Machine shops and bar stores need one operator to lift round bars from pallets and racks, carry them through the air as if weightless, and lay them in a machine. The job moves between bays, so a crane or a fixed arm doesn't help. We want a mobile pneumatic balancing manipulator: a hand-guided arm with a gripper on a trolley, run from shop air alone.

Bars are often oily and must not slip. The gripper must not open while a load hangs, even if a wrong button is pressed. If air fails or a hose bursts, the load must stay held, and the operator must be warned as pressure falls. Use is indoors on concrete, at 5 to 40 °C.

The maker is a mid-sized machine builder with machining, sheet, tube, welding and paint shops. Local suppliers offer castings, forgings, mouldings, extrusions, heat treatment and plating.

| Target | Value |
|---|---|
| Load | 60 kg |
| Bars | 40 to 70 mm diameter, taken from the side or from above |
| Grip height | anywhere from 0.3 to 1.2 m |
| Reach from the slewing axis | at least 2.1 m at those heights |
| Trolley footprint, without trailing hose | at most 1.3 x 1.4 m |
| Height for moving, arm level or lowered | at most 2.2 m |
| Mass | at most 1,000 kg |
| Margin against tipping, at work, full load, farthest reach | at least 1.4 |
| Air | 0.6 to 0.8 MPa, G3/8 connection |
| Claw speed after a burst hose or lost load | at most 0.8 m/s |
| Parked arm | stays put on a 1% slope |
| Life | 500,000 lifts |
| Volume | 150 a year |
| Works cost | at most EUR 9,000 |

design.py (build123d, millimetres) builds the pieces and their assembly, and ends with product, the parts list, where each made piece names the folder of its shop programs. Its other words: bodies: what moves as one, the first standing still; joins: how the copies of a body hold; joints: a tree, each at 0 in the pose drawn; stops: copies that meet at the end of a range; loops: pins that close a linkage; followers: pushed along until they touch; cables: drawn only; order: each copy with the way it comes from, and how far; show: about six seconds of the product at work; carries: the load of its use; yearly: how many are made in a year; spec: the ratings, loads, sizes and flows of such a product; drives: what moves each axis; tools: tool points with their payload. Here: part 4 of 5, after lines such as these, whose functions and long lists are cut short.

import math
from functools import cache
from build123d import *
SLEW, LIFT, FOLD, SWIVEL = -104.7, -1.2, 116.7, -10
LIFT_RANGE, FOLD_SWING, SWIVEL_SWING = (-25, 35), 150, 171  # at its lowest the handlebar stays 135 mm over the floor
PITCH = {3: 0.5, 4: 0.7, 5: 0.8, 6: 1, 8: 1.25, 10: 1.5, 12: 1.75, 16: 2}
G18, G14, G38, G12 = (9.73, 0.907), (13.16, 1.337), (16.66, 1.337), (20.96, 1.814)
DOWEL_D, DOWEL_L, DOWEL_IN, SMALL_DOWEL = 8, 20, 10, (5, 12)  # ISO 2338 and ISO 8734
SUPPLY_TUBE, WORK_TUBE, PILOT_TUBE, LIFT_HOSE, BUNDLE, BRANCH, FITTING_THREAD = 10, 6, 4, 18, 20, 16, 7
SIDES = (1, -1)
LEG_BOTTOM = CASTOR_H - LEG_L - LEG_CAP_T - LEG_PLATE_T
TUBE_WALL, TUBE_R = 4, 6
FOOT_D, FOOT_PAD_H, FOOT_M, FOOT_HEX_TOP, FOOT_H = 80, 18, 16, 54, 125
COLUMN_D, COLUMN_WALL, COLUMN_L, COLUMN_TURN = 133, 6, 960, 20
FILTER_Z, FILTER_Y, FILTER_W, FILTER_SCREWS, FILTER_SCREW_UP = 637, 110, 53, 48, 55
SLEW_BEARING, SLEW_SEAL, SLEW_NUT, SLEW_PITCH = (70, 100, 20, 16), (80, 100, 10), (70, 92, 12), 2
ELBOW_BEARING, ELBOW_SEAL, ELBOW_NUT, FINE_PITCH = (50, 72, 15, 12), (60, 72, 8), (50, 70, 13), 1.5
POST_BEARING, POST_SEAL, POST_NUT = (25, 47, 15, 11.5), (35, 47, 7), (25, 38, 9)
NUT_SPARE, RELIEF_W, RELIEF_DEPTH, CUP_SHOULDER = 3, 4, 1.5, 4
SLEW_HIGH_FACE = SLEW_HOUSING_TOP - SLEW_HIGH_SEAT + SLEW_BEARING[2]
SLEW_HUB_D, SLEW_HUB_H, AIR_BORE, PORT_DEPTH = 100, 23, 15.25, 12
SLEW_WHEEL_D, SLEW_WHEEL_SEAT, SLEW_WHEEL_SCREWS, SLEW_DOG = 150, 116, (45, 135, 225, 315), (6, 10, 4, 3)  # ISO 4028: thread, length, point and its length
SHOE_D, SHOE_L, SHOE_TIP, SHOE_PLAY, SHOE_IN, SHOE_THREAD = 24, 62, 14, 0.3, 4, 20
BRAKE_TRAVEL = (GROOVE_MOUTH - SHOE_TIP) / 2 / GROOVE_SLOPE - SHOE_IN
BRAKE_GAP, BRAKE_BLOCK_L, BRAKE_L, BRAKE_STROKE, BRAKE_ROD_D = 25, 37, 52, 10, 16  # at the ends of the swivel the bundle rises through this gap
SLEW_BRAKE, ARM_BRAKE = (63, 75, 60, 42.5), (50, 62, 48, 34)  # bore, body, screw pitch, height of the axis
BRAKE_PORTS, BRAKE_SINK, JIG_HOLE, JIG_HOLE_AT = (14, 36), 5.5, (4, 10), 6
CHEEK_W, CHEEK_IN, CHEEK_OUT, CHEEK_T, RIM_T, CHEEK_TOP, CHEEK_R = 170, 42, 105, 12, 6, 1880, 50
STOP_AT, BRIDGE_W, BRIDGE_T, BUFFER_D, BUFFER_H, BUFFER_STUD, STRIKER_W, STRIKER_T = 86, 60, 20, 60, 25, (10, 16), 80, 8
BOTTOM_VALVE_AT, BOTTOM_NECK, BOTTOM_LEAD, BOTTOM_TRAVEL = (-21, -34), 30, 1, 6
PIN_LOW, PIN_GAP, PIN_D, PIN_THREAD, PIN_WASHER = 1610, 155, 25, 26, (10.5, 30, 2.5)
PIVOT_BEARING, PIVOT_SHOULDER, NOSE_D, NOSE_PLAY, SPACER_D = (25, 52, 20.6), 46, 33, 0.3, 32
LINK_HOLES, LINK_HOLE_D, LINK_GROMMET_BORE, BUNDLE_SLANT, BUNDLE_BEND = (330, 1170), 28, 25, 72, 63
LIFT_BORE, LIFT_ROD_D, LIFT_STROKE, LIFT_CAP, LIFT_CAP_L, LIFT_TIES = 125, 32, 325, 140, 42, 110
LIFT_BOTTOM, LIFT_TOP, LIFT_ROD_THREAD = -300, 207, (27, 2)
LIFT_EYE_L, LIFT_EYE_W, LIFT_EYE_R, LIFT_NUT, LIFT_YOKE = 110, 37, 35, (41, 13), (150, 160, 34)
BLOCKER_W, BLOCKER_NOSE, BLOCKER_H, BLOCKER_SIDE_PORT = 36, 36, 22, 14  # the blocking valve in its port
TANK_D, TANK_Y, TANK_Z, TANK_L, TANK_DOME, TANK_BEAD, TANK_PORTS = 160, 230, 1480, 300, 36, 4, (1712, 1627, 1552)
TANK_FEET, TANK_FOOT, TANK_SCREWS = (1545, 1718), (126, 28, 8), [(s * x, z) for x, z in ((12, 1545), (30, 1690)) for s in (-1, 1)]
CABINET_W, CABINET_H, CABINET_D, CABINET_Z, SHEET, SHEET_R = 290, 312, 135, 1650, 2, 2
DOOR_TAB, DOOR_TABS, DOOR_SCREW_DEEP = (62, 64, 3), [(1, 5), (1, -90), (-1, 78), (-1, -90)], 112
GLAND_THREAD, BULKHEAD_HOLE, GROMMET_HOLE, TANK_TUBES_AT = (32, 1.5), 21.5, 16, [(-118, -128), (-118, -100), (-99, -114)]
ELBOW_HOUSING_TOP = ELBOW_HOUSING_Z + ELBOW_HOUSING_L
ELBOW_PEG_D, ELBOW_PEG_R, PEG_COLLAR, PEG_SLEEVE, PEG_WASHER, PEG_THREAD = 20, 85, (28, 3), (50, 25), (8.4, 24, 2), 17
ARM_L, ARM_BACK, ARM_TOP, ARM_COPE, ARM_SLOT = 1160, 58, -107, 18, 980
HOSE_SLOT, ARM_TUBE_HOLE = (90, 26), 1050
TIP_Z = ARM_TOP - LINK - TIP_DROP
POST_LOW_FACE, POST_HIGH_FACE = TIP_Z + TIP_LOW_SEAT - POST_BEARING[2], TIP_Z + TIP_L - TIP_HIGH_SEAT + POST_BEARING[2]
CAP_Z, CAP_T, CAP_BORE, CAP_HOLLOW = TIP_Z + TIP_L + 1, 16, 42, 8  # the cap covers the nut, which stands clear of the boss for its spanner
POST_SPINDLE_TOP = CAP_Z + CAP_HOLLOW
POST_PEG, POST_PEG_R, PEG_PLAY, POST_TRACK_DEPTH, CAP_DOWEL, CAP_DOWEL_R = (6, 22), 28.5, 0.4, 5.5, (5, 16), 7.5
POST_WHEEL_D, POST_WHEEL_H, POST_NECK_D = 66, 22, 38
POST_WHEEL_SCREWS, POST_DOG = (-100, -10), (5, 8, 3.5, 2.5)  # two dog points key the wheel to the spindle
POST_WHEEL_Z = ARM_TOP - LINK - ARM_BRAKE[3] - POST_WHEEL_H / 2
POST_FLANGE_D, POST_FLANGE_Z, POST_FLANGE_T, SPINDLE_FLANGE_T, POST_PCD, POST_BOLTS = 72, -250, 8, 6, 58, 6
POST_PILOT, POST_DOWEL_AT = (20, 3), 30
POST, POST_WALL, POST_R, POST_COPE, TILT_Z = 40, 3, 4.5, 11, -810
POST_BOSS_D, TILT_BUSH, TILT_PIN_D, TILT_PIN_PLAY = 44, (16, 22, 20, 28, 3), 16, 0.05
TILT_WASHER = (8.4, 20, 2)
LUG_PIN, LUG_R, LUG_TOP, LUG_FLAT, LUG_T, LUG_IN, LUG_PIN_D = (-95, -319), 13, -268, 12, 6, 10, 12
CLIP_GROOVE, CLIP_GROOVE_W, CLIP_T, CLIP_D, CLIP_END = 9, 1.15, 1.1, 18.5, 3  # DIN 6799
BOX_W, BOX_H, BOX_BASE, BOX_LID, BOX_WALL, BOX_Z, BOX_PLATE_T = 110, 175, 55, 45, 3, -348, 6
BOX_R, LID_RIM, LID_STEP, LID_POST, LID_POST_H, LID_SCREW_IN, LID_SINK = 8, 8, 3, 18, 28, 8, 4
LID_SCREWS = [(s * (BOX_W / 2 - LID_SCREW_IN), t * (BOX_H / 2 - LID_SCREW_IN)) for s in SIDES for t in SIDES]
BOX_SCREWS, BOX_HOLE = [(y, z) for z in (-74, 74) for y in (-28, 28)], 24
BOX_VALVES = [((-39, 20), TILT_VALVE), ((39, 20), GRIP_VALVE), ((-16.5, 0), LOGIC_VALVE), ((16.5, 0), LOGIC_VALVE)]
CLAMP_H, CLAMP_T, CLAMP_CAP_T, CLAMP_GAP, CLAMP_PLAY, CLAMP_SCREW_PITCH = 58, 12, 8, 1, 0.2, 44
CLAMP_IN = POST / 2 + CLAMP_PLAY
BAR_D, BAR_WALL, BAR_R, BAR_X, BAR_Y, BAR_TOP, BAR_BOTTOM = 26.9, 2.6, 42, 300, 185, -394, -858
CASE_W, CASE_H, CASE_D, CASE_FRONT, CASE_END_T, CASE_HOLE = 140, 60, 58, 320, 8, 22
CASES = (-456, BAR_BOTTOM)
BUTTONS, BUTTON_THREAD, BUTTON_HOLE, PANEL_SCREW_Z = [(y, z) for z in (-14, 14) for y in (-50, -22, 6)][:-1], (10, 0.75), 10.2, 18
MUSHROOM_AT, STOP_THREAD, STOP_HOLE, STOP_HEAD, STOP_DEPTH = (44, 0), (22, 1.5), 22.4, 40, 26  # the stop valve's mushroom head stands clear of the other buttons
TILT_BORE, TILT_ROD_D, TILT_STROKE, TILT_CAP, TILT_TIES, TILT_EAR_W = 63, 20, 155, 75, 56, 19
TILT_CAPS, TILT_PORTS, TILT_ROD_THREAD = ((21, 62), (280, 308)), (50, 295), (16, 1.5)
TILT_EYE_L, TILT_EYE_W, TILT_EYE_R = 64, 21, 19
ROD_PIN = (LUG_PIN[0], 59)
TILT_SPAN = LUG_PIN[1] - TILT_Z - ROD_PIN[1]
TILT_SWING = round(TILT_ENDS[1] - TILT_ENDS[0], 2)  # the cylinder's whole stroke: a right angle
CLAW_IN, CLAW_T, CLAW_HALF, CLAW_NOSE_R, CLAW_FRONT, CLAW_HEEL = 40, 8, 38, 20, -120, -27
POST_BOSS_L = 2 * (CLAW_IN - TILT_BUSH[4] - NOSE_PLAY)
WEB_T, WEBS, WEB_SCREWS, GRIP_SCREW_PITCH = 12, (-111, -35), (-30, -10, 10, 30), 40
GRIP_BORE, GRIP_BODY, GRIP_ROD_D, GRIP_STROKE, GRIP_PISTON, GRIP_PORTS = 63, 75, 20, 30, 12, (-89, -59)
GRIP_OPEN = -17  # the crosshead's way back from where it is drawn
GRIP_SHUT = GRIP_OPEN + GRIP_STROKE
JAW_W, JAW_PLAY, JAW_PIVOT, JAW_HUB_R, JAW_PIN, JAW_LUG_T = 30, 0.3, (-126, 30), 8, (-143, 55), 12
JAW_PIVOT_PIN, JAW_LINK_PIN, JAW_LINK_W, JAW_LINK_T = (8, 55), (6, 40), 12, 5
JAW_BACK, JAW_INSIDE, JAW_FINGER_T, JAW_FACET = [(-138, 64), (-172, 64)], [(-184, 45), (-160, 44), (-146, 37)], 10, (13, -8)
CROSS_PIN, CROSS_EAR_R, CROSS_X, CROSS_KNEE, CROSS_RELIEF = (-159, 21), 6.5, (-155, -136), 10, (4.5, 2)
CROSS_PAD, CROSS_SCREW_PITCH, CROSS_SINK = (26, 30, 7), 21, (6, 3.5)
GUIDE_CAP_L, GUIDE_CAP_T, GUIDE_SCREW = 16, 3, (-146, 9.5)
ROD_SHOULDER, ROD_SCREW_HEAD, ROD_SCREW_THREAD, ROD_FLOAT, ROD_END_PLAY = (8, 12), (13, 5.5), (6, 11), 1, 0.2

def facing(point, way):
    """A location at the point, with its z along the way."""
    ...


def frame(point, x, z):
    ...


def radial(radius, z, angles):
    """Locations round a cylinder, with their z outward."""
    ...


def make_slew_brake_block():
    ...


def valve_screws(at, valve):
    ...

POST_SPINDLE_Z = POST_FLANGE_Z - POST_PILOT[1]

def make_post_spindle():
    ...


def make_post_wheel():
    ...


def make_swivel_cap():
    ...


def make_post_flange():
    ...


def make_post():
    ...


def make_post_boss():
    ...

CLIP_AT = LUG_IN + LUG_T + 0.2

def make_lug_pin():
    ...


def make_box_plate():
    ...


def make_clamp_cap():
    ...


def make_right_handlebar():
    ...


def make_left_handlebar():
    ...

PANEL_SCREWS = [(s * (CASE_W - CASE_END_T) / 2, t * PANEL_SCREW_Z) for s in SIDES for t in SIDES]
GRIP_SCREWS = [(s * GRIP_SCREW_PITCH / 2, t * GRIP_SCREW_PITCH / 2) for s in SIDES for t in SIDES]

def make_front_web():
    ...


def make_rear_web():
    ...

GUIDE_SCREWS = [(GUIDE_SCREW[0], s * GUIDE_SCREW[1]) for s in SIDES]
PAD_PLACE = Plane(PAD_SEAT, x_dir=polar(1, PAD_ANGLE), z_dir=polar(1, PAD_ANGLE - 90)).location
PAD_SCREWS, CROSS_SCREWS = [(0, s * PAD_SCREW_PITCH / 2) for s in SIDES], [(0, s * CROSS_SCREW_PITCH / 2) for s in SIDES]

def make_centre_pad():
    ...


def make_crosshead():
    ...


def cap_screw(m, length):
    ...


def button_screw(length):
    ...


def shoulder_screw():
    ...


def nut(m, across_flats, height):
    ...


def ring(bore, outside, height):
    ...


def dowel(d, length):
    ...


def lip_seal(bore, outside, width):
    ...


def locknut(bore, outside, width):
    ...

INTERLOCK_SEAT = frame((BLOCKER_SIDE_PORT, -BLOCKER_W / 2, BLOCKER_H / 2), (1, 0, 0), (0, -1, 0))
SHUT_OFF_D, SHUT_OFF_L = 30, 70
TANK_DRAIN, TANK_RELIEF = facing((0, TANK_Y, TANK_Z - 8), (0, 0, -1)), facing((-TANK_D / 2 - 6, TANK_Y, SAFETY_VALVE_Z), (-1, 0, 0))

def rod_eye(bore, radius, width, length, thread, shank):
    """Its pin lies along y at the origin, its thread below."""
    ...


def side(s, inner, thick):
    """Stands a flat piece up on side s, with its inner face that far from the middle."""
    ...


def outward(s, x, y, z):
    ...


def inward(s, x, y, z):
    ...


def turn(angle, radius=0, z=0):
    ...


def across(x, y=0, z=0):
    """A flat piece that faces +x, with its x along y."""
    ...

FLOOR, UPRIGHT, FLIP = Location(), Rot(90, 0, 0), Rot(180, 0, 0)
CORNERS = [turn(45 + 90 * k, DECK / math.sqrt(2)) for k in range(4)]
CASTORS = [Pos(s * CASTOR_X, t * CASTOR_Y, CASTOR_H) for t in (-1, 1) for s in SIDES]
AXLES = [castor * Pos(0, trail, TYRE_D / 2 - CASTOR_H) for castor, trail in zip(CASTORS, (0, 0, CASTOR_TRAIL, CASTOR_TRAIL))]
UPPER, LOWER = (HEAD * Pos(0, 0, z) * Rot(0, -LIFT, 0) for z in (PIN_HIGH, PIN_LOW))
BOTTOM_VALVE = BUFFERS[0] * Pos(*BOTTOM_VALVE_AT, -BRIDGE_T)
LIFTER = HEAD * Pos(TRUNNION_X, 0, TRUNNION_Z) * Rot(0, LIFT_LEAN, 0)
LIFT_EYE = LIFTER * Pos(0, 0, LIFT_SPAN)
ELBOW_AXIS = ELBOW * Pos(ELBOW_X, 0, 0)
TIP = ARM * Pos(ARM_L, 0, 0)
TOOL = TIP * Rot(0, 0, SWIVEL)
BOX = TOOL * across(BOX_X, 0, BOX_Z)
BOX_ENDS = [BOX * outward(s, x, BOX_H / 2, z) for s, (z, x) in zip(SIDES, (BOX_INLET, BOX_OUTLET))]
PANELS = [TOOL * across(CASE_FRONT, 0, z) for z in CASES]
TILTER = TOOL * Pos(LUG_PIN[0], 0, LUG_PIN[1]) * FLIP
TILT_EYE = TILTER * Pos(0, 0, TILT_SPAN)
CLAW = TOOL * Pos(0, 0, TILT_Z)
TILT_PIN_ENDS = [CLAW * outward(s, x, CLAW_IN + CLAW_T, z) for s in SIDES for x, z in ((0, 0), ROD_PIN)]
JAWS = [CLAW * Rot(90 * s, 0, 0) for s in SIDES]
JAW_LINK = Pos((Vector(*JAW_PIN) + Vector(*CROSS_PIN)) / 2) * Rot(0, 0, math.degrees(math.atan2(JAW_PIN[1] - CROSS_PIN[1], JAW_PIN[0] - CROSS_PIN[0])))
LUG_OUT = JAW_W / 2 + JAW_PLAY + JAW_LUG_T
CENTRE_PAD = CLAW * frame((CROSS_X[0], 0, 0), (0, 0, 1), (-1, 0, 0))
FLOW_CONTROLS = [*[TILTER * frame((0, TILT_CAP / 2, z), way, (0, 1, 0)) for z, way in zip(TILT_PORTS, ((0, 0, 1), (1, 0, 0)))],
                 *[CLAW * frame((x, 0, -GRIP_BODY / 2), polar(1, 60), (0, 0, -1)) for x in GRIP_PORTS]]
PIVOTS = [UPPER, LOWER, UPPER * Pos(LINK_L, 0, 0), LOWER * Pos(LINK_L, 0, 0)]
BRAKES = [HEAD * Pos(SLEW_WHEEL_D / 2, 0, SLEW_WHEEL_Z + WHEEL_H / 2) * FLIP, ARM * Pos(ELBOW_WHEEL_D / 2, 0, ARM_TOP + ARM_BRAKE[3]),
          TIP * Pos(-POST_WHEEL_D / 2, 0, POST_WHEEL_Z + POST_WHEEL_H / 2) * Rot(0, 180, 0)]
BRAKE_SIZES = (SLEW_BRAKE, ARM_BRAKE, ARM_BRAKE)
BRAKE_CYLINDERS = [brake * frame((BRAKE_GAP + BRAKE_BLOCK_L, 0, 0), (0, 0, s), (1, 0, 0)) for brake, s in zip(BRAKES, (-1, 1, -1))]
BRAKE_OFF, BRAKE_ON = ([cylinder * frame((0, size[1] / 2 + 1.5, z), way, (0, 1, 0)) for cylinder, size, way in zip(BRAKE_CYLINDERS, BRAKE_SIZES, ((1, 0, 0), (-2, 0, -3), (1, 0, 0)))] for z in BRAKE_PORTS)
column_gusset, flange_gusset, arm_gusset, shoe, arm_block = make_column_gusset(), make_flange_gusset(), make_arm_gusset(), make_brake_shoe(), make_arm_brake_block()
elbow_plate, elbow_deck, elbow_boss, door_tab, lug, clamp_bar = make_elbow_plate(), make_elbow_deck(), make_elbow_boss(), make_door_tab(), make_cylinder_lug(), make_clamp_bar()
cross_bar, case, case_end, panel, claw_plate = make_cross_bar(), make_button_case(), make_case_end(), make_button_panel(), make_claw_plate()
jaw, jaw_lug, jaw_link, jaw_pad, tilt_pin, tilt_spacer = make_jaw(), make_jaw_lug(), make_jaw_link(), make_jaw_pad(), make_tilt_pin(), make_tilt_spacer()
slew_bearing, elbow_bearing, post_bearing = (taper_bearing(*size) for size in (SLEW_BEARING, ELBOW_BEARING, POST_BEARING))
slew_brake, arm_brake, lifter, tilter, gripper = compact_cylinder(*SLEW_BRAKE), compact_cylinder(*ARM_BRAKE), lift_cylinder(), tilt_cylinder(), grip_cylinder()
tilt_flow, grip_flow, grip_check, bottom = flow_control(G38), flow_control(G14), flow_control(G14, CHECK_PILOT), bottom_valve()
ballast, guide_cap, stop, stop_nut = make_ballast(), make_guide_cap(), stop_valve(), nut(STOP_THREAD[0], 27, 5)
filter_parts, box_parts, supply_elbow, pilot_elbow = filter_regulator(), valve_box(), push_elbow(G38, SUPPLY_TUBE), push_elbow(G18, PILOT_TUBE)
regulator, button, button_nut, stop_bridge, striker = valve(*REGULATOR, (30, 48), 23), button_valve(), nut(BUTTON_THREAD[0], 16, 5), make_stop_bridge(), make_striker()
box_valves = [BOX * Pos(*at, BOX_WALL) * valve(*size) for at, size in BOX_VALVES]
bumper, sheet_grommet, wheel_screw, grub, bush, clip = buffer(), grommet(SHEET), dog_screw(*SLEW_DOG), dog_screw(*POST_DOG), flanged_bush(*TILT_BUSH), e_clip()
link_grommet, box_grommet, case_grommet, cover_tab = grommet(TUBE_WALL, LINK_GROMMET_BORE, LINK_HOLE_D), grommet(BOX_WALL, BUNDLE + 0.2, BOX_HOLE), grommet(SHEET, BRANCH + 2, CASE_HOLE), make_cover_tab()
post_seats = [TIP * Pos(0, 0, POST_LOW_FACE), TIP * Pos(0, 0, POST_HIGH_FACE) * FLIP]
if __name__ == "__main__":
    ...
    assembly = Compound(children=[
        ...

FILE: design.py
        BRAKES[0] * Pos(BRAKE_GAP, 0, 0) * make_slew_brake_block(),  # Slew brake block-1
        *[brake * Pos(BRAKE_GAP, 0, 0) * arm_block for brake in BRAKES[1:]],  # Arm brake block
        *[brake * frame((-SHOE_IN, 0, 0), (0, 0, 1), (1, 0, 0)) * shoe for brake in BRAKES],  # Brake shoe
        BRAKE_CYLINDERS[0] * slew_brake[0],  # Slew brake cylinder-1
        BRAKE_CYLINDERS[0] * slew_brake[1],  # Slew brake rod-1
        *[place * arm_brake[0] for place in BRAKE_CYLINDERS[1:]],  # Arm brake cylinder
        *[place * arm_brake[1] for place in BRAKE_CYLINDERS[1:]],  # Arm brake rod
        *[place * hole * Pos(0, 0, BRAKE_L - BRAKE_SINK) * cap_screw(5, 55) for place, size in zip(BRAKE_CYLINDERS, BRAKE_SIZES) for hole in GridLocations(size[2], size[2], 2, 2)],  # Brake screw
        *[place * pilot_elbow for pair in zip(BRAKE_ON, BRAKE_OFF) for place in pair],  # Brake elbow

        *[seat * post_bearing[0] for seat in post_seats],  # Post cone
        *[seat * post_bearing[1] for seat in post_seats],  # Post cup
        TIP * Pos(0, 0, TIP_Z) * lip_seal(*POST_SEAL),  # Post seal-1
        TOOL * Pos(0, 0, POST_SPINDLE_Z) * make_post_spindle(),  # Post spindle-1
        TOOL * Pos(0, 0, POST_HIGH_FACE) * locknut(*POST_NUT),  # Post locknut-1
        TOOL * Pos(0, 0, POST_WHEEL_Z) * make_post_wheel(),  # Post wheel-1
        *[TOOL * place * grub for place in radial(POST_SEAL[0] / 2 + POST_DOG[1] - POST_DOG[3], POST_WHEEL_Z + POST_WHEEL_H / 2, POST_WHEEL_SCREWS)],  # Post set screw
        TOOL * Pos(0, 0, CAP_Z) * make_swivel_cap(),  # Swivel cap-1
        TOOL * Pos(0, 0, CAP_Z + CAP_T) * cap_screw(5, 16),  # Cap screw-1
        *[TOOL * turn(90 * k, CAP_DOWEL_R, CAP_Z + CAP_T - CAP_DOWEL[1]) * dowel(*CAP_DOWEL) for k in range(4)],  # Cap dowel
        TOOL * Pos(POST_PEG_R, 0, CAP_Z + CAP_T - POST_PEG[1]) * dowel(*POST_PEG),  # Post peg-1
        TOOL * Pos(0, 0, POST_FLANGE_Z - POST_FLANGE_T) * make_post_flange(),  # Post flange-1
        *[TOOL * turn(360 * k / POST_BOLTS, POST_PCD / 2, POST_FLANGE_Z + SPINDLE_FLANGE_T) * cap_screw(6, 14) for k in range(POST_BOLTS)],  # Post screw
        TOOL * turn(POST_DOWEL_AT, POST_PCD / 2, POST_FLANGE_Z - SMALL_DOWEL[1] / 2 - 1) * dowel(*SMALL_DOWEL),  # Post dowel-1
        CLAW * make_post(),  # Post-1
        CLAW * inward(1, 0, POST_BOSS_L / 2, 0) * make_post_boss(),  # Post boss-1
        *[CLAW * outward(s, 0, POST_BOSS_L / 2, 0) * bush for s in SIDES],  # Tilt bush
        *[TOOL * side(s, LUG_IN, LUG_T) * lug for s in SIDES],  # Cylinder lug
        TILTER * UPRIGHT * make_lug_pin(),  # Lug pin-1
        *[TILTER * frame((0, s * CLIP_AT, 0), (1, 0, 0), (0, s, 0)) * clip for s in SIDES],  # Lug clip

        BOX * Pos(0, 0, -BOX_PLATE_T) * make_box_plate(),  # Box plate-1
        *[TOOL * Pos(0, 0, BAR_TOP) * side(s, CLAMP_IN, CLAMP_T) * clamp_bar for s in SIDES],  # Clamp bar
        TOOL * across(-POST / 2 - CLAMP_CAP_T, 0, BAR_TOP) * make_clamp_cap(),  # Clamp cap-1
        *[TOOL * across(-POST / 2 - CLAMP_CAP_T, 0, BAR_TOP) * hole * FLIP * cap_screw(6, 20) for hole in GridLocations(2 * CLAMP_IN + CLAMP_T, CLAMP_SCREW_PITCH, 2, 2)],  # Clamp screw
        TOOL * make_right_handlebar(),  # Right handlebar-1
        TOOL * make_left_handlebar(),  # Left handlebar-1
        *[TOOL * frame((BAR_X, s * BAR_Y, CASES[0]), (0, -s, 0), (0, 0, 1)) * cross_bar for s in SIDES],  # Cross bar
        *[place * Pos(0, 0, -CASE_D) * case for place in PANELS],  # Button case
        *[TOOL * Pos(CASE_FRONT, 0, z) * side(s, CASE_W / 2 - CASE_END_T, CASE_END_T) * case_end for z in CASES for s in SIDES],  # Case end
        *[place * Pos(0, 0, -CASE_D) * FLIP * case_grommet for place in PANELS],  # Case grommet
        *[place * panel for place in PANELS],  # Button panel
        *[place * Pos(*at, SHEET) * button_screw(8) for place in PANELS for at in PANEL_SCREWS],  # Panel screw
        *[place * Pos(*at) * button for place in PANELS for at in BUTTONS],  # Button valve
        *[place * Pos(*MUSHROOM_AT, SHEET) * stop for place in PANELS],  # Stop valve
        *[place * Pos(*MUSHROOM_AT, -5) * stop_nut for place in PANELS],  # Stop nut
        *[place * Pos(*at, SHEET) * button_nut for place in PANELS for at in BUTTONS],  # Button nut
        BOX * box_parts[0],  # Valve box-1
        BOX * box_parts[1],  # Valve box lid-1
        *[BOX * Pos(*at, BOX_BASE + LID_POST_H - LID_SINK) * cap_screw(4, 35) for at in LID_SCREWS],  # Lid screw
        *[BOX * Pos(*at, BOX_WALL) * cap_screw(4, 8) for at in BOX_SCREWS],  # Box screw
        *[place * box_grommet for place in BOX_ENDS],  # Box grommet
        box_valves[0],  # Tilt valve-1
        box_valves[1],  # Grip valve-1
        box_valves[2],  # Release logic-1
        box_valves[3],  # Grip timer-1
        *[BOX * Pos(*hole, BOX_WALL + size[2]) * cap_screw(4, 40) for at, size in BOX_VALVES for hole in valve_screws(at, size)],  # Tool valve screw

        TILTER * tilter[0],  # Tilt cylinder-1
        TILTER * tilter[1],  # Tilt barrel-1
        TILTER * tilter[2],  # Tilt rod-1
        TILT_EYE * Pos(0, 0, -TILT_EYE_L - 8) * nut(TILT_ROD_THREAD[0], 24, 8),  # Tilt rod nut-1
        TILT_EYE * rod_eye(TILT_PIN_D, TILT_EYE_R, TILT_EYE_W, TILT_EYE_L, TILT_ROD_THREAD[0], 21),  # Tilt rod eye-1
        *[place * tilt_flow[0] for place in FLOW_CONTROLS[:2]],  # Tilt flow control
        *[place * tilt_flow[1] for place in FLOW_CONTROLS[:2]],  # Tilt banjo

        *[CLAW * side(s, CLAW_IN, CLAW_T) * claw_plate for s in SIDES],  # Claw plate
        CLAW * across(WEBS[0]) * make_front_web(),  # Front web-1
        CLAW * across(WEBS[1]) * make_rear_web(),  # Rear web-1
        *[CLAW * outward(s, x, CLAW_IN + CLAW_T, z) * cap_screw(6, 16) for s in SIDES for x in WEBS for z in WEB_SCREWS],  # Web screw
        *[CLAW * Pos(x, 0, z) * UPRIGHT * tilt_pin for x, z in ((0, 0), ROD_PIN)],  # Tilt pin
        *[end * ring(*TILT_WASHER) for end in TILT_PIN_ENDS],  # Tilt washer
        *[end * Pos(0, 0, TILT_WASHER[2]) * cap_screw(8, 20) for end in TILT_PIN_ENDS],  # Tilt screw
        *[TILT_EYE * outward(-s, 0, TILT_EYE_W / 2 + NOSE_PLAY, 0) * tilt_spacer for s in SIDES],  # Tilt spacer
        CLAW * gripper[0],  # Grip cylinder-1
        CLAW * gripper[1],  # Grip rod-1
        CLAW * facing((CROSS_X[1] - ROD_SHOULDER[1], 0, 0), (-1, 0, 0)) * shoulder_screw(),  # Rod screw-1
        FLOW_CONTROLS[2] * grip_flow[0],  # Grip flow control-1
        FLOW_CONTROLS[2] * grip_flow[1],  # Grip banjo-1
        FLOW_CONTROLS[3] * grip_check[0],  # Grip check-1
        FLOW_CONTROLS[3] * grip_check[1],  # Grip check banjo-1
        *[CLAW * across(WEBS[1] + WEB_T / 2, y, z) * cap_screw(6, 20) for y, z in GRIP_SCREWS],  # Grip screw
        *[place * Pos(0, 0, s * (LUG_OUT - JAW_LUG_T / 2)) * jaw_lug for place in JAWS for s in SIDES],  # Jaw lug
        *[CLAW * side(s, LUG_OUT, GUIDE_CAP_T) * guide_cap for s in SIDES],  # Guide cap
        *[CLAW * outward(s, x, LUG_OUT + GUIDE_CAP_T, z) * cap_screw(4, 10) for s in SIDES for x, z in GUIDE_SCREWS],  # Guide screw
        *[place * jaw for place in JAWS],  # Jaw
        *[place * Pos(*JAW_PIVOT, -JAW_PIVOT_PIN[1] / 2) * dowel(*JAW_PIVOT_PIN) for place in JAWS],  # Jaw pivot
        *[place * JAW_LINK * Pos(0, 0, s * (JAW_W / 2 + JAW_PLAY + JAW_LINK_T / 2) - JAW_LINK_T / 2) * jaw_link for place, t in zip(JAWS, SIDES) for s in (-t, t)],  # Jaw link
        *[place * Pos(*at, -JAW_LINK_PIN[1] / 2) * dowel(*JAW_LINK_PIN) for place in JAWS for at in (JAW_PIN, CROSS_PIN)],  # Link pin
        CLAW * UPRIGHT * make_crosshead(),  # Crosshead-1
        *[place * PAD_PLACE * jaw_pad for place in JAWS],  # Jaw pad
        CENTRE_PAD * make_centre_pad(),  # Centre pad-1
        *[place * PAD_PLACE * Pos(*at, -JAW_FINGER_T) * FLIP * cap_screw(4, 16) for place in JAWS for at in PAD_SCREWS],  # Pad screw
        *[CENTRE_PAD * Pos(*at, CROSS_PAD[2] - CROSS_SINK[1]) * cap_screw(3, 8) for at in CROSS_SCREWS],  # Centre pad screw
    ])


# The product's tables

def spot(place, x=0, y=0, z=0):
    return [round(v, 3) for v in (place * Pos(x, y, z)).position]


def way(place, x=0, y=0, z=0):
    return [round(v, 6) for v in ((place * Pos(x, y, z)).position - place.position).normalized()]


def some(name, *numbers):
    return [f"{name}-{k}" for k in numbers]


def every(name, count, first=1):
    return some(name, *range(first, first + count))


def one(*names):
    return [f"{name}-1" for name in names]


def made(material, finish, *names):
    return {name: {"folder": name.lower().replace(" ", "_"), "material": material, "finish": finish} for name in names}


def bought(name, finish, grams=None, *threads, material=None):
    return {"bought": name, "finish": finish, **({"grams": grams} if grams else {}), **({"threads": list(threads)} if threads else {}), **({"material": material} if material else {})}


def thread(male, size, length, place=FLOOR):
    """A thread that runs from the place down its z."""
    d, pitch = size if isinstance(size, tuple) else (size, PITCH[size])
    return {"male": male, "d": d, "pitch": pitch, "from": spot(place), "to": spot(place, z=-length)}


def joined(how, firsts, seconds):
    """Pairs copies one by one, or all with one."""
    firsts, seconds = ([names] if isinstance(names, str) else names for names in (firsts, seconds))
    count = max(len(firsts), len(seconds))
    return [[firsts[k * len(firsts) // count], seconds[k * len(seconds) // count], how] for k in range(count)]


def put(names, place=None, x=0, y=0, z=0, travel=None):
    step = {"put": [names] if isinstance(names, str) else names}
    return {**step, "from": way(place, x, y, z), "travel": travel or math.hypot(x, y, z)} if place is not None else step


def group(name, *steps):
    return {"group": name, "steps": list(steps)}


def joint(name, kind, on, moves, place, axis, **more):
    return {"name": name, "type": kind, "on": on, "moves": moves, "at": spot(place), "axis": way(place, *axis), **more}


PAYLOAD = 60  # kg, on lowered feet. With the claw at its farthest, 2840 mm, the margin against tipping is 1.56; with the feet left up, 1.1
RATED_AIR, PEAK_AIR, LIFT_AIR = 0.6, 0.8, 0.52  # MPa. The lift gets no more than the last, whatever the supply: it stalls at 71 kg, and 115 kg would tip the trolley
ALARM_AIR, LOCK_AIR, EMPTY_AIR = 0.55, 0.5, 0.25  # MPa. The rated load floats on 0.48, the lightest bar on 0.26 to 0.27, the empty claw on 0.24
YELLOW, GREY, ZINC, BLACK, STEEL = "#e6bb1c paint", "#8d8f93 paint", "zinc steel", "blackened steel", "steel"
BLACK_PLASTIC, ALUMINIUM = "black plastic", "aluminium"
FIXED_CASTOR, SWIVEL_CASTOR = "fixed castor 125 x 50, polyurethane on iron, 500 kg", "swivel castor 125 x 50, polyurethane on iron, 500 kg"
FOOT_UNIT, FILTER_UNIT = "levelling foot M16, pad 80, 1000 kg", "filter-regulator G3/8, 40 um, 0.15 to 0.9 MPa, with gauge and bracket"
LIFT_UNIT, TILT_UNIT = f"low-friction air cylinder ISO 15552, {LIFT_BORE} x {LIFT_STROKE}, stop tube, middle trunnion, 1 MPa", f"tie-rod air cylinder {TILT_BORE} x {TILT_STROKE}, rear ear, 1 MPa"
GRIP_UNIT, FLOW_UNIT, BOX_UNIT = f"compact air cylinder {GRIP_BORE} x {GRIP_STROKE}, double-acting, back and rod tapped M6 to order, 1 MPa", "one-way flow control {} for 6 mm tube", "ABS enclosure 175 x 110 x 100 with a screwed lid"
CHECK_UNIT, BOTTOM_UNIT = "pilot-operated check valve with flow control G1/4 for 6 mm tube", "3/2 plunger valve M10 x 0.75, normally open, spring return, 6 mm travel"
BRAKE_UNITS = [f"compact air cylinder {size[0]} x {BRAKE_STROKE}, double-acting, 1 MPa" for size in (SLEW_BRAKE, ARM_BRAKE)]
SHOE_OUT = BRAKE_GAP + BRAKE_BLOCK_L + SHOE_IN - SHOE_L
# Grade 8.8 or better. The screws of pins, claw, brakes and swivel cap, the set screws and the rod threads are set with thread-locker
SCREWS = {"Castor screw": "M10x20", "Handle screw": "M8x20", "Column screw": "M16x35", "Filter screw": "M6x10", "Flange screw": "M12x30", "Floor screw": "M12x40",
          "Plate screw": "M10x25", "Trunnion screw": "M8x25", "Tank screw": "M8x20", "Cabinet screw": "M8x20", "Regulator screw": "M4x45", "Amplifier screw": "M4x55",
          "Selector screw": "M4x35", "Manifold screw": "M4x25", "Pin screw": "M10x25", "Brake screw": "M5x55", "Cap screw": "M5x16", "Post screw": "M6x14",
          "Clamp screw": "M6x20", "Box screw": "M4x8", "Tool valve screw": "M4x40", "Lid screw": "M4x35", "Web screw": "M6x16", "Tilt screw": "M8x20", "Grip screw": "M6x20", "Pad screw": "M4x16",
          "Centre pad screw": "M3x8", "Guide screw": "M4x10", "Volume screw": "M4x55", "Leg screw": "M6x20", "Peg screw": "M8x16"}

PIECES = {
    **made("mild steel S235", YELLOW, "Deck", "Ballast", "Edge bar", "Leg", "Leg cap", "Leg plate", "Handle foot", "Push handle", "Handle gusset", "Foot flange", "Column", "Column gusset",
           "Top flange", "Flange gusset", "Filter pad", "Slew flange", "Head floor", "Brake hanger", "Tank cheek", "Cabinet cheek", "Cheek rim", "Cheek foot", "Cheek boss",
           "Head tie", "Cylinder plate", "Link heel", "Elbow plate", "Elbow boss", "Elbow deck", "Elbow tie", "Arm gusset", "Slew brake block", "Arm brake block",
           "Post flange", "Post boss", "Cylinder lug", "Box plate", "Clamp bar", "Clamp cap", "Right handlebar", "Left handlebar", "Cross bar", "Case end", "Door tab", "Cover tab"),
    **made("structural steel S355", YELLOW, "Slew housing", "Slew spindle", "Upper link", "Lower link", "Tail plate", "Link boss", "Elbow housing", "Swing arm", "Arm plate",
           "Elbow spindle", "Tip boss", "Post", "Stop bridge", "Striker", "Stop tongue", "Elbow peg"),
    **made("steel DC01", YELLOW, "Cabinet", "Cabinet door", "Elbow cover", "Button case", "Button panel"),
    **made("alloy steel 42CrMo4", YELLOW, "Post spindle", "Swivel cap"),
    **made("steel C45", "chrome", "Slew wheel", "Elbow wheel", "Post wheel"),
    **made("steel C45", ZINC, "Lug pin", "Tilt pin"),
    **made("hardened shaft steel", STEEL, "Head pin", "Elbow pin", "Tail pin"),
    **made("mild steel S235", ZINC, "Bearing spacer", "Eye spacer", "Tilt spacer", "Valve plate"),
    **made("mild steel S235", GREY, "Trunnion flange"),
    **made("structural steel S355", GREY, "Claw plate", "Front web", "Rear web", "Jaw lug", "Jaw", "Jaw link", "Guide cap"),
    **made("alloy steel 42CrMo4", GREY, "Crosshead"),
    **made("steel C45", STEEL, "Abutment ring", "Slew abutment ring"),
    **made("phenolic laminate", "#7a5230 plastic", "Jaw pad", "Centre pad", "Brake shoe"),
    **{name: bought(f"ISO4762 {size}", BLACK) for name, size in SCREWS.items()},
    "Door screw": bought("ISO7380 M4x6", ZINC), "Cover screw": bought("ISO7380 M4x16", ZINC), "Panel screw": bought("ISO7380 M4x8", ZINC),
    "Grease plug": bought("ISO4026 M6x6", BLACK),
    "Rod screw": bought("shoulder screw ISO 7379, {} x {}, M6".format(*ROD_SHOULDER), BLACK, 12, thread(True, *ROD_SCREW_THREAD, Pos(0, 0, -ROD_SHOULDER[1])), material="hardened steel"),
    **{name: bought(f"dog-point set screw ISO 4028, M{m} x {length}", BLACK, grams, thread(True, m, length - point), material="steel")
       for name, (m, length, _, point), grams in (("Wheel screw", SLEW_DOG, 1.4), ("Elbow set screw", SLEW_DOG, 1.4), ("Post set screw", POST_DOG, 0.8))},
    "Peg washer": bought("large washer ISO 7093 M8", BLACK, 6, material="steel"), "Tilt washer": bought("washer {} x {} x {}".format(*TILT_WASHER), ZINC, 4, material="steel"),
    "Pivot shim": bought(f"shim ring {PIN_D} x {NOSE_D}, 0.5 to 1.5 thick in steps of 0.1", STEEL, 3, material="steel"),
    "Door knob": bought("knob 10 with stud M4", "chrome", 6, thread(True, 4, SHEET + DOOR_TAB[2]), material="steel"), "Hose clip": bought("hose clip for a 20 mm sleeve", BLACK_PLASTIC, 2),
    "Pin washer": bought("large washer ISO 7093 M10", BLACK, 12, material="steel"), "Tail washer": bought("extra large washer ISO 7094 M10", BLACK, 19, material="steel"),
    "Lug clip": bought(f"DIN6799 {CLIP_GROOVE}", ZINC),
    "Button nut": bought("ISO4035 M10x0.75", "chrome"), "Tilt rod nut": bought("ISO4035 M16x1.5", ZINC),
    **{f"{name} dowel": bought(f"ISO2338 {DOWEL_D}x{DOWEL_L}", STEEL) for name in ("Plate", "Column", "Floor")},
    **{name: bought(f"hardened dowel pin ISO 8734, {d} x {length}", STEEL, round(0.0062 * d * d * length, 1), material="hardened steel") for name, (d, length) in
       {"Post dowel": SMALL_DOWEL, "Post peg": POST_PEG, "Cap dowel": CAP_DOWEL, "Jaw pivot": JAW_PIVOT_PIN, "Link pin": JAW_LINK_PIN}.items()},
    "Foot pad": bought(FOOT_UNIT, "black rubber", 110), "Foot spindle": bought(FOOT_UNIT, ZINC, 210, thread(True, FOOT_M, FOOT_H - FOOT_HEX_TOP, Pos(0, 0, FOOT_H))),
    "Fixed castor": bought(FIXED_CASTOR, "#262a2c paint", 1200), "Front wheel": bought(FIXED_CASTOR, "#2e1618 plastic", 1500),
    "Castor plate": bought(SWIVEL_CASTOR, "#262a2c paint", 1000), "Castor fork": bought(SWIVEL_CASTOR, "#262a2c paint", 850), "Rear wheel": bought(SWIVEL_CASTOR, "#2e1618 plastic", 1500),
    "Filter body": bought(FILTER_UNIT, ALUMINIUM, 300, *[thread(False, G38, PORT_DEPTH, facing((s * (FILTER_W / 2 + 3), 0, 0), (s, 0, 0))) for s in SIDES]),
    "Filter bonnet": bought(FILTER_UNIT, BLACK_PLASTIC, 140), "Filter gauge": bought(FILTER_UNIT, "#141c44 plastic", 25), "Filter dial": bought(FILTER_UNIT, "white plastic", 2),
    "Filter bowl": bought(FILTER_UNIT, "#c4c0b8 plastic", 60), "Filter drain": bought(FILTER_UNIT, BLACK_PLASTIC, 8),
    "Supply elbow": bought("push-in elbow G3/8 for 10 mm tube", BLACK_PLASTIC, 30, thread(True, G38, FITTING_THREAD)),
    "Check valve": bought("push-in elbow with check valve G3/8 for 10 mm tube", BLACK_PLASTIC, 40, thread(True, G38, FITTING_THREAD)),
    "Supply fitting": bought("push-in fitting G3/8 for 10 mm tube", "nickel", 25, thread(True, G38, FITTING_THREAD)),
    "Rotary fitting": bought("rotary push-in union G3/8 for 10 mm tube", "nickel", 70, thread(True, G38, FITTING_THREAD)),
    "Brake elbow": bought("push-in elbow G1/8 for 4 mm tube", BLACK_PLASTIC, 9, thread(True, G18, FITTING_THREAD)),
    "Lift silencer": bought("flat silencer G1/2", BLACK_PLASTIC, 12, thread(True, G12, FITTING_THREAD)),
    "Hose elbow": bought("crimped hose elbow G1/2", ZINC, 220, thread(True, G12, 10)), "Hose bulkhead": bought("crimped hose bulkhead fitting G1/2", ZINC, 240, thread(True, G12, 18)),
    "Bulkhead nut": bought("bulkhead nut G1/2", ZINC, 14, thread(False, G12, 6, FLIP)),
    "Gland": bought("conduit gland M32 x 1.5", "nickel", 70, thread(True, GLAND_THREAD, 10)), "Gland nut": bought("gland nut M32 x 1.5", "nickel", 16, thread(False, GLAND_THREAD, 6, FLIP)),
    **{f"{name} grommet": bought(f"rubber grommet for a {hole} mm hole in {wall} mm", "black rubber", 2, material="rubber NBR") for name, hole, wall in
       (("Column", GROMMET_HOLE, COLUMN_WALL), ("Cabinet", GROMMET_HOLE, SHEET), ("Link", LINK_HOLE_D, TUBE_WALL), ("Arm", GROMMET_HOLE, TUBE_WALL), ("Box", BOX_HOLE, BOX_WALL), ("Case", CASE_HOLE, SHEET))},
    "Coupling plug": bought("quick-coupling plug G3/8", "nickel", 25, thread(True, G38, FITTING_THREAD)),
    "Shut-off valve": bought("lockable 3/2 hand slide valve G3/8 for 10 mm tube", ALUMINIUM, 90, thread(False, G38, 10, Pos(0, 0, SHUT_OFF_L))),
    "Drain cock": bought("drain cock G1/4", "#9c2a1c paint", 45, thread(True, G14, FITTING_THREAD)),
    "Tilt flow control": bought(FLOW_UNIT.format("G3/8"), "nickel", 35, thread(True, G38, 5.5)), "Tilt banjo": bought(FLOW_UNIT.format("G3/8"), BLACK_PLASTIC, 6),
    "Grip flow control": bought(FLOW_UNIT.format("G1/4"), "nickel", 25, thread(True, G14, 5.5)), "Grip banjo": bought(FLOW_UNIT.format("G1/4"), BLACK_PLASTIC, 6),
    "Grip check": bought(CHECK_UNIT, "nickel", 30, thread(True, G14, 5.5)), "Grip check banjo": bought(CHECK_UNIT, BLACK_PLASTIC, 8),
    "Air tank": bought("air tank 5 l, 1 MPa, certified, with feet", YELLOW, 4100, *[thread(False, 8, TANK_FOOT[2], inward(1, x, CHEEK_OUT, z)) for x, z in TANK_SCREWS],
                       *[thread(False, G38, 10, outward(1, 0, TANK_Y + TANK_D / 2 + 6, z)) for z in TANK_PORTS], *[thread(False, G14, 10, place) for place in (TANK_DRAIN, TANK_RELIEF)], material="steel"),
    "Safety valve": bought("safety relief valve G1/4, set to 0.9 MPa", "brass", 45, thread(True, G14, FITTING_THREAD)),
    "Slot grommet": bought("oval rubber grommet for a slot of {} x {} in 4 mm".format(*HOSE_SLOT), "black rubber", 6, material="rubber NBR"),
    "Balance regulator": bought(f"precision air regulator with gauge, no constant bleed, its knob stopped at {LIFT_AIR} MPa", ALUMINIUM, 340), "Amplifier": bought("pilot-operated relieving regulator, 3000 l/min", ALUMINIUM, 620),
    "Trim valve": bought("5/3 double-piloted seat valve, sprung to a closed centre, with a 0.4 mm jet in its outlet", ALUMINIUM, 150),
    **{f"{name} volume": bought("air volume 0.15 l, 1 MPa, with a check valve in its inlet", ALUMINIUM, 200) for name in ("Pilot", "Alarm")},
    "Sensing valve": bought(f"3/2 snap-acting pressure-sensing valve, open over {LOCK_AIR} MPa", ALUMINIUM, 170), "Alarm valve": bought(f"3/2 pressure-sensing valve, open under {ALARM_AIR} MPa", ALUMINIUM, 60),
    "Release interlock": bought(f"screw-in 3/2 pressure-sensing valve G1/8, open under {EMPTY_AIR} MPa", ALUMINIUM, 40, thread(True, G18, FITTING_THREAD)),
    "Release timer": bought("3/2 on-delay valve, 2 s", ALUMINIUM, 60), "Manifold": bought("six-way push-in manifold", ALUMINIUM, 130),
    "Blocking valve": bought("air-piloted blocking valve G1/2, normally shut, with a two-way excess-flow shut-off, a sensor port G1/8 and a bleed button with a 1.5 mm jet", ALUMINIUM, 150,
                             thread(True, G12, 10), thread(False, G12, 11, Pos(0, 0, BLOCKER_H)), thread(False, G18, FITTING_THREAD + 1, INTERLOCK_SEAT)),

    "Bottom valve": bought(BOTTOM_UNIT, "nickel", 32, thread(True, BUTTON_THREAD, BOTTOM_NECK, FLIP)), "Bottom plunger": bought(BOTTOM_UNIT, STEEL, 3), "Bottom valve nut": bought("ISO4035 M10x0.75", "chrome"),
    "Tilt valve": bought("5/3 double-piloted valve, sprung to a closed centre", ALUMINIUM, 160), "Grip valve": bought("5/2 double-piloted valve, tapped on its closing port", ALUMINIUM, 160),
    "Grip timer": bought("3/2 pressure-sequence valve, open after 2 s over 0.5 MPa", ALUMINIUM, 150), "Release logic": bought("air logic block, one AND and one OR element", ALUMINIUM, 130),
    "Brake valve": bought("5/2 air-piloted toggle valve with pilot checks, sprung to on without its run pilot, with 1 mm jets in its second pair of outlets", ALUMINIUM, 170),
    "Alarm whistle": bought("air alarm whistle G1/4 with a 0.5 mm jet", "nickel", 50, thread(True, G14, 12)), "Whistle nut": bought("bulkhead nut G1/4", "nickel", 5, thread(False, G14, 5, FLIP)),
    "Bleed valve": bought("2/2 push-button air valve M10 x 0.75 with a 0.4 mm jet", "nickel", 22, thread(True, BUTTON_THREAD, 9, FLIP)), "Bleed valve nut": bought("ISO4035 M10x0.75", "chrome"),
    "Button valve": bought("3/2 push-button valve M10 x 0.75, normally shut", "#33353a plastic", 22, thread(True, BUTTON_THREAD, 9, FLIP)),
    "Stop valve": bought("3/2 latching mushroom-head stop valve M22 x 1.5, head 40, push to stop, turn to free, normally open", "#b3261c plastic", 80, thread(True, STOP_THREAD, STOP_DEPTH)),
    "Stop nut": bought("locknut M22 x 1.5", "nickel", 10, thread(False, STOP_THREAD, 5, FLIP)),
    "Valve box": bought(BOX_UNIT, "#aaabad plastic", 170, *[thread(False, 4, 14, Pos(*at, BOX_BASE)) for at in LID_SCREWS], material="ABS"),
    "Valve box lid": bought(BOX_UNIT, "#aaabad plastic", 160, material="ABS"),
    **{f"{axis} {part}": bought(f"taper roller bearing {number}", STEEL, grams) for axis, number, masses in (("Slew", "32914", (330, 160)), ("Elbow", "32910", (120, 65)), ("Post", "32005 X", (70, 40)))
       for part, grams in zip(("cone", "cup"), masses)},
    **{f"{axis} seal": bought("shaft lip seal {} x {} x {} NBR".format(*size), "black rubber", grams, material="rubber NBR") for axis, size, grams in (("Slew", SLEW_SEAL, 45), ("Elbow", ELBOW_SEAL, 17), ("Post", POST_SEAL, 10))},
    **{f"{axis} locknut": bought(f"self-locking shaft nut KMK {size[0] // 5}", STEEL, grams, thread(False, (size[0], pitch), size[2], FLIP))
       for axis, size, pitch, grams in (("Slew", SLEW_NUT, SLEW_PITCH, 240), ("Elbow", ELBOW_NUT, FINE_PITCH, 150), ("Post", POST_NUT, FINE_PITCH, 35))},
    "Pivot inner ring": bought("double-row ball bearing 3205-2RS", STEEL, 60), "Pivot outer ring": bought("double-row ball bearing 3205-2RS", STEEL, 120),
    "Trunnion bush": bought("sintered bronze bush 25 x 32 x 25", "bronze", 55, material="sintered bronze"), "Tilt bush": bought("flanged sintered bronze bush 16 x 22 x 20", "bronze", 30, material="sintered bronze"),
    "Buffer": bought(f"polyurethane buffer {BUFFER_D} x {BUFFER_H}, 90 Shore A, stud M10", "black rubber", 130, thread(True, *BUFFER_STUD), material="rubber"),
    "Peg sleeve": bought("polyurethane spring sleeve {1} x {0} x {2}, 90 Shore A".format(ELBOW_PEG_D, *PEG_SLEEVE), "black rubber", 50, material="rubber"),
    "Lift cylinder": bought(LIFT_UNIT, "#9a9c9e paint", 7800, *[thread(False, G12, 14, facing((-LIFT_CAP / 2, 0, z), (-1, 0, 0))) for z in (LIFT_BOTTOM + LIFT_CAP_L / 2, LIFT_TOP - LIFT_CAP_L / 2)]),
    "Lift barrel": bought(LIFT_UNIT, ALUMINIUM, 1600), "Lift rod": bought(LIFT_UNIT, "chrome", 4700, thread(True, LIFT_ROD_THREAD, 56, Pos(0, 0, 40 - LIFT_EYE_L))),
    "Lift rod nut": bought("piston rod nut M27 x 2", ZINC, 90, thread(False, LIFT_ROD_THREAD, LIFT_NUT[1], FLIP)),
    "Lift rod eye": bought("rod eye M27 x 2 with a spherical bearing of 30", ZINC, 1150, thread(False, LIFT_ROD_THREAD, 55, Pos(0, 0, -LIFT_EYE_L) * FLIP)),
    "Tilt cylinder": bought(TILT_UNIT, "#1c1c20 paint", 1300, *[thread(False, G38, 10, outward(1, 0, TILT_CAP / 2, z)) for z in TILT_PORTS]),
    "Tilt barrel": bought(TILT_UNIT, ALUMINIUM, 330), "Tilt rod": bought(TILT_UNIT, "chrome", 950, thread(True, TILT_ROD_THREAD, 46, Pos(0, 0, TILT_SPAN - TILT_EYE_L + 24))),
    "Tilt rod eye": bought("rod end M16 x 1.5 with a spherical bearing of 16", ZINC, 210, thread(False, TILT_ROD_THREAD, 30, Pos(0, 0, -TILT_EYE_L) * FLIP)),
    "Grip cylinder": bought(GRIP_UNIT, ALUMINIUM, 620, *[thread(False, 6, 11, facing((WEBS[1] - WEB_T / 2, y, z), (1, 0, 0))) for y, z in GRIP_SCREWS],
                            *[thread(False, G14, 6, Pos(x, 0, -GRIP_BODY / 2) * FLIP) for x in GRIP_PORTS]),
    "Grip rod": bought(GRIP_UNIT, "chrome", 280, thread(False, ROD_SCREW_THREAD[0], ROD_SCREW_THREAD[1] + 2, facing((CROSS_X[1], 0, 0), (-1, 0, 0)))),
    **{f"{name} brake cylinder": bought(unit, ALUMINIUM, grams, *[thread(False, G18, FITTING_THREAD, outward(1, 0, size[1] / 2 + 1.5, z)) for z in BRAKE_PORTS])
       for name, unit, size, grams in zip(("Slew", "Arm"), BRAKE_UNITS, BRAKE_SIZES, (480, 340))},
    **{f"{name} brake rod": bought(unit, "chrome", grams, thread(True, 10, SHOE_THREAD, Pos(0, 0, -SHOE_OUT))) for name, unit, grams in zip(("Slew", "Arm"), BRAKE_UNITS, (210, 150))},
}
for name, planned in {"Slew spindle": thread(True, (SLEW_NUT[0], SLEW_PITCH), SLEW_NUT[2] + NUT_SPARE, FLIP),
                      "Elbow spindle": thread(True, (ELBOW_NUT[0], FINE_PITCH), ELBOW_NUT[2] + NUT_SPARE, Pos(0, 0, ELBOW_HOUSING_TOP - ARM_TOP) * FLIP),
                      "Post spindle": thread(True, (POST_NUT[0], FINE_PITCH), POST_SPINDLE_TOP - POST_HIGH_FACE, Pos(0, 0, POST_SPINDLE_TOP - POST_SPINDLE_Z))}.items():
    PIECES[name]["threads"] = [planned]

BOX_VALVE_NAMES = ("Tilt valve", "Grip valve", "Release logic", "Grip timer")
CABINET_VALVE_NAMES = ("Amplifier", "Trim valve", "Sensing valve", "Brake valve", "Release timer", "Alarm valve", "Manifold", "Pilot volume", "Alarm volume")
BRAKE_NAMES = ("slew brake", "elbow brake", "post brake")
BRAKE_BODIES, BRAKE_RODS = (one(f"Slew brake {part}") + every(f"Arm brake {part}", 2) for part in ("cylinder", "rod"))
BRAKE_KITS = [[BRAKE_BODIES[k], *every("Brake screw", 4, 4 * k + 1), *every("Brake elbow", 2, 2 * k + 1)] for k in range(3)]

BODIES = {
    "trolley": one("Deck"),
    **{f"foot {k}": some("Foot pad", k) + some("Foot spindle", k) for k in range(1, 5)},
    **{f"{name.lower()} {k}": some(name, k) for name in ("Front wheel", "Castor fork", "Rear wheel") for k in (1, 2)},
    "head": [*one("Slew spindle", "Slew abutment ring", "Slew locknut", "Rotary fitting", "Head floor", "Brake hanger", "Slew brake block", "Tank cheek", "Cabinet cheek", "Head tie", "Air tank",
                  "Check valve", "Drain cock", "Safety valve", "Cabinet", "Cabinet door", "Door knob", "Valve plate", *CABINET_VALVE_NAMES, "Gland", "Gland nut",
                  "Hose bulkhead", "Bulkhead nut", "Alarm whistle", "Whistle nut", "Bleed valve", "Bleed valve nut", "Bottom valve", "Bottom valve nut"),
             *[copy for name, count in (("Slew cone", 2), ("Cheek rim", 2), ("Cheek foot", 2), ("Cheek boss", 4), ("Stop bridge", 2), ("Buffer", 2), ("Floor screw", 6), ("Floor dowel", 2), ("Cylinder plate", 2), ("Plate screw", 14),
                                        ("Plate dowel", 4), ("Trunnion flange", 2), ("Trunnion bush", 2), ("Trunnion screw", 8), ("Tank screw", 4), ("Door tab", 4), ("Door screw", 10),
                                        ("Cabinet screw", 4), ("Balance regulator", 2), ("Regulator screw", 4), ("Amplifier screw", 2), ("Volume screw", 4), ("Selector screw", 6), ("Manifold screw", 6),
                                        ("Cabinet grommet", 5), ("Pivot inner ring", 4), ("Pivot shim", 4), ("Bearing spacer", 2), ("Head pin", 2), ("Pin washer", 4), ("Pin screw", 4)) for copy in every(name, count)],
             *some("Supply elbow", 2, 3, 4), *BRAKE_KITS[0]],
    "bottom plunger": one("Bottom plunger"),
    "upper link": [*one("Upper link", "Tail pin"), *every("Tail plate", 2), *some("Link boss", 1, 3), *some("Pivot outer ring", 1, 2, 5, 6), *every("Eye spacer", 2), *every("Tail washer", 2), *every("Pin screw", 2, 9)],
    "lower link": [*one("Lower link", "Link heel"), *every("Striker", 2), *every("Link grommet", 2), *some("Link boss", 2, 4), *some("Pivot outer ring", 3, 4, 7, 8)],
    "lift barrel": one("Lift cylinder", "Lift barrel", "Blocking valve", "Release interlock", "Hose elbow", "Lift silencer"),
    "lift rod": one("Lift rod", "Lift rod nut", "Lift rod eye"),
    "elbow": [*one("Elbow tie", "Elbow housing", "Elbow wheel", "Elbow seal", "Elbow cover", "Stop tongue", "Elbow peg", "Peg sleeve", "Peg washer", "Peg screw"),
              *every("Elbow plate", 2), *every("Elbow boss", 4), *every("Elbow deck", 2), *every("Grease plug", 4), *every("Pivot shim", 4, 5),
              *every("Elbow cup", 2), *every("Elbow set screw", 2), *every("Cover tab", 8), *every("Cover screw", 8), *every("Elbow pin", 2), *every("Bearing spacer", 2, 3), *every("Pivot inner ring", 4, 5), *every("Pin washer", 4, 5), *every("Pin screw", 4, 5)],
    "swing arm": [*one("Swing arm", "Arm plate", "Elbow spindle", "Abutment ring", "Elbow locknut", "Tip boss", "Arm grommet", "Slot grommet", "Hose clip", "Post seal"), *every("Arm gusset", 6), *every("Elbow cone", 2),
                  *every("Post cup", 2), *every("Arm brake block", 2), *BRAKE_KITS[1], *BRAKE_KITS[2]],
    "post": [*one("Post spindle", "Post locknut", "Post wheel", "Swivel cap", "Cap screw", "Post peg", "Post flange", "Post dowel", "Post", "Post boss", "Lug pin", "Box plate", "Clamp cap",
                  "Right handlebar", "Left handlebar", "Valve box", "Valve box lid", *BOX_VALVE_NAMES),
             *[copy for name, count in (("Post cone", 2), ("Post set screw", 2), ("Cap dowel", 4), ("Post screw", 6), ("Tilt bush", 2), ("Cylinder lug", 2), ("Lug clip", 2), ("Clamp bar", 2),
                                        ("Clamp screw", 4), ("Cross bar", 2), ("Button case", 2), ("Case end", 4), ("Button panel", 2), ("Panel screw", 8), ("Button valve", 10), ("Stop valve", 2),
                                        ("Stop nut", 2), ("Button nut", 10), ("Box screw", 4), ("Lid screw", 4), ("Box grommet", 2), ("Case grommet", 2), ("Tool valve screw", 8)) for copy in every(name, count)]],
    "tilt barrel": [*one("Tilt cylinder", "Tilt barrel"), *every("Tilt flow control", 2), *every("Tilt banjo", 2)],
    "tilt rod": one("Tilt rod", "Tilt rod nut", "Tilt rod eye"),
    "claw": [*one("Front web", "Rear web", "Grip cylinder", "Grip flow control", "Grip banjo", "Grip check", "Grip check banjo"), *every("Claw plate", 2), *every("Web screw", 16), *every("Tilt pin", 2), *every("Tilt washer", 4), *every("Tilt screw", 4), *every("Tilt spacer", 2),
             *every("Grip screw", 4), *every("Jaw lug", 4), *every("Guide cap", 2), *every("Guide screw", 4), *every("Jaw pivot", 2)],
    "crosshead": [*one("Crosshead", "Grip rod", "Rod screw", "Centre pad"), *every("Centre pad screw", 2)],
    **{f"jaw {k}": [*some("Jaw", k), *some("Jaw pad", k), *every("Pad screw", 2, 2 * k - 1)] for k in (1, 2)},
    **{f"jaw link {k}": [*every("Jaw link", 2, 2 * k - 1), *every("Link pin", 2, 2 * k - 1)] for k in (1, 2)},
    **{name: [BRAKE_RODS[k], *some("Brake shoe", k + 1)] for k, name in enumerate(BRAKE_NAMES)},
}

# MAG fillet welds; TIG on the sheet and the handlebar
WELDS = [("Deck-1", "Ballast-1"), ("Ballast-1", "Ballast-2"), ("Deck-1", every("Edge bar", 4)), ("Deck-1", every("Leg", 4)), (every("Leg", 4), every("Leg cap", 4)),
         ("Push handle-1", every("Handle foot", 2)), (every("Handle foot", 2), every("Handle gusset", 8)), ("Push handle-1", every("Handle gusset", 8)),
         ("Column-1", one("Foot flange", "Top flange", "Filter pad")), ("Column-1", every("Column gusset", 4)), ("Foot flange-1", every("Column gusset", 4)),
         ("Column-1", every("Flange gusset", 6)), ("Top flange-1", every("Flange gusset", 6)),
         ("Slew housing-1", "Slew flange-1"), ("Slew housing-1", every("Flange gusset", 6, 7)), ("Slew flange-1", every("Flange gusset", 6, 7)),
         ("Head floor-1", one("Slew spindle", "Brake hanger")), ("Brake hanger-1", "Slew brake block-1"),
         *[(one("Tank cheek", "Cabinet cheek"), others) for others in (every("Cheek rim", 2), every("Cheek foot", 2), every("Cheek boss", 4), "Head tie-1", *every("Stop bridge", 2))],
         (every("Cheek rim", 2), every("Cheek foot", 2)), ("Cabinet door-1", every("Door tab", 4)), ("Elbow cover-1", every("Cover tab", 8)),
         ("Upper link-1", some("Link boss", 1, 3)), ("Upper link-1", every("Tail plate", 2)), ("Link boss-1", every("Tail plate", 2)), ("Lower link-1", some("Link boss", 2, 4)), ("Link boss-2", "Link heel-1"),
         (one("Lower link", "Link heel"), every("Striker", 2)), ("Stop tongue-1", one("Elbow housing", "Elbow deck", "Elbow peg")),
         (every("Elbow plate", 2), every("Elbow boss", 4)), ("Elbow housing-1", every("Elbow deck", 2)), *[(every("Elbow plate", 2), other) for other in ("Elbow deck-1", "Elbow deck-2", "Elbow tie-1")],
         ("Arm plate-1", one("Elbow spindle", "Swing arm")), ("Arm plate-1", every("Arm gusset", 6)), ("Swing arm-1", every("Arm gusset", 6)), ("Swing arm-1", ["Tip boss-1", *every("Arm brake block", 2)]),
         ("Post-1", [*one("Post flange", "Post boss"), *every("Cylinder lug", 2)]),
         ("Box plate-1", every("Clamp bar", 2)), (every("Button case", 2), every("Case end", 4)), (every("Cross bar", 2), every("Case end", 2)),
         *[(one("Right handlebar", "Left handlebar"), others) for others in (every("Clamp bar", 2), every("Cross bar", 2), every("Case end", 2, 3))],
         ("Front web-1", every("Jaw lug", 4))]
PRESSES = [("Deck-1", every("Column dowel", 2)), ("Slew housing-1", [*every("Slew cup", 2), "Slew seal-1"]), ("Head floor-1", every("Floor dowel", 2)),
           ("Elbow housing-1", every("Elbow cup", 2)), ("Elbow wheel-1", "Elbow seal-1"), ("Post flange-1", "Post dowel-1"),
           ("Tip boss-1", [*every("Post cup", 2), "Post seal-1"]), ("Post spindle-1", every("Cap dowel", 4)), ("Swivel cap-1", "Post peg-1"),
           (every("Link boss", 4), every("Pivot outer ring", 8)), (every("Trunnion flange", 2), every("Trunnion bush", 2)), (one("Tank cheek", "Cabinet cheek"), every("Plate dowel", 4)),
           ("Post boss-1", every("Tilt bush", 2)), (every("Jaw lug", 4), every("Jaw pivot", 2)),
           *[(f"Jaw link-{k}", every("Link pin", 2, 1 if k < 3 else 3)) for k in range(1, 5)]]
JOINS = [*[join for pair in WELDS for join in joined("weld", *pair)], *[join for pair in PRESSES for join in joined("press", *pair)]]

FOOT_TURNS = 360 * (LEG_BOTTOM - FOOT_HEX_TOP) / PITCH[FOOT_M]
# The slew, the wheels and the castors turn all round. The other joints without a range follow their closed loop, as far as its drive goes
JOINTS = [
    joint("slew", "hinge", "trolley", "head", Pos(0, 0, SLEW_HIGH_FACE), (0, 0, 1)),
    joint("lift", "hinge", "head", "upper link", UPPER, (0, -1, 0), range=[end - LIFT for end in LIFT_RANGE]),
    joint("lower pivot", "hinge", "head", "lower link", LOWER, (0, -1, 0)),
    joint("elbow pivot", "hinge", "upper link", "elbow", PIVOTS[2], (0, -1, 0)),
    joint("trunnion", "hinge", "head", "lift barrel", LIFTER, (0, -1, 0)),
    joint("lift stroke", "slide", "lift barrel", "lift rod", LIFTER, (0, 0, 1)),
    joint("bottom valve", "slide", "head", "bottom plunger", BOTTOM_VALVE * Pos(0, 0, BOTTOM_NECK), (0, 0, -1), range=[0, BOTTOM_TRAVEL]),
    joint("elbow", "hinge", "elbow", "swing arm", ELBOW_AXIS, (0, 0, 1), range=[-FOLD_SWING - FOLD, FOLD_SWING - FOLD]),
    joint("swivel", "hinge", "swing arm", "post", TIP * Pos(0, 0, POST_LOW_FACE), (0, 0, 1), range=[-SWIVEL_SWING - SWIVEL, SWIVEL_SWING - SWIVEL]),
    joint("tilt", "hinge", "post", "claw", CLAW, (0, -1, 0), range=[0, TILT_SWING]),
    joint("tilt ear", "hinge", "post", "tilt barrel", TILTER, (0, 1, 0)),
    joint("tilt stroke", "slide", "tilt barrel", "tilt rod", TILTER * Pos(0, 0, TILT_CAPS[1][0]), (0, 0, 1)),
    joint("grip", "slide", "claw", "crosshead", CLAW * Pos(WEBS[0], 0, 0), (-1, 0, 0), range=[GRIP_OPEN, GRIP_SHUT]),
    *[joint(f"jaw {k}", "hinge", "claw", f"jaw {k}", place * Pos(*JAW_PIVOT), (0, 0, 1)) for k, place in enumerate(JAWS, 1)],
    *[joint(f"jaw link {k}", "hinge", f"jaw {k}", f"jaw link {k}", place * Pos(*JAW_PIN), (0, 0, 1)) for k, place in enumerate(JAWS, 1)],
    *[joint(name, "slide", on, name, place * Pos(BRAKE_GAP, 0, 0), (-1, 0, 0), range=[0, BRAKE_TRAVEL]) for name, on, place in zip(BRAKE_NAMES, ("head", "swing arm", "swing arm"), BRAKES)],
    # The feet also screw 25 mm further down, which lifts the castors and levels the deck; their range here ends at the floor
    *[joint(f"foot {k}", "screw", "trolley", f"foot {k}", corner * Pos(0, 0, LEG_BOTTOM), (0, 0, 1), pitch=PITCH[FOOT_M], range=[0, FOOT_TURNS]) for k, corner in enumerate(CORNERS, 1)],
    *[joint(f"front wheel {k}", "hinge", "trolley", f"front wheel {k}", AXLES[k - 1], (1, 0, 0)) for k in (1, 2)],
    *[joint(f"castor {k}", "hinge", "trolley", f"castor fork {k}", CASTORS[k + 1] * Pos(0, 0, -15), (0, 0, 1)) for k in (1, 2)],
    *[joint(f"rear wheel {k}", "hinge", f"castor fork {k}", f"rear wheel {k}", AXLES[k + 1], (1, 0, 0)) for k in (1, 2)],
]
LOOPS = [{"between": bodies, "at": spot(place), "axis": way(place, *axis)} for bodies, place, axis in (
    (["lower link", "elbow"], PIVOTS[3], (0, 1, 0)), (["lift rod", "upper link"], LIFT_EYE, (0, 1, 0)), (["tilt rod", "claw"], TILT_EYE, (0, 1, 0)),
    *[([f"jaw link {k}", "crosshead"], place * Pos(*CROSS_PIN), (0, 0, 1)) for k, place in enumerate(JAWS, 1)])]
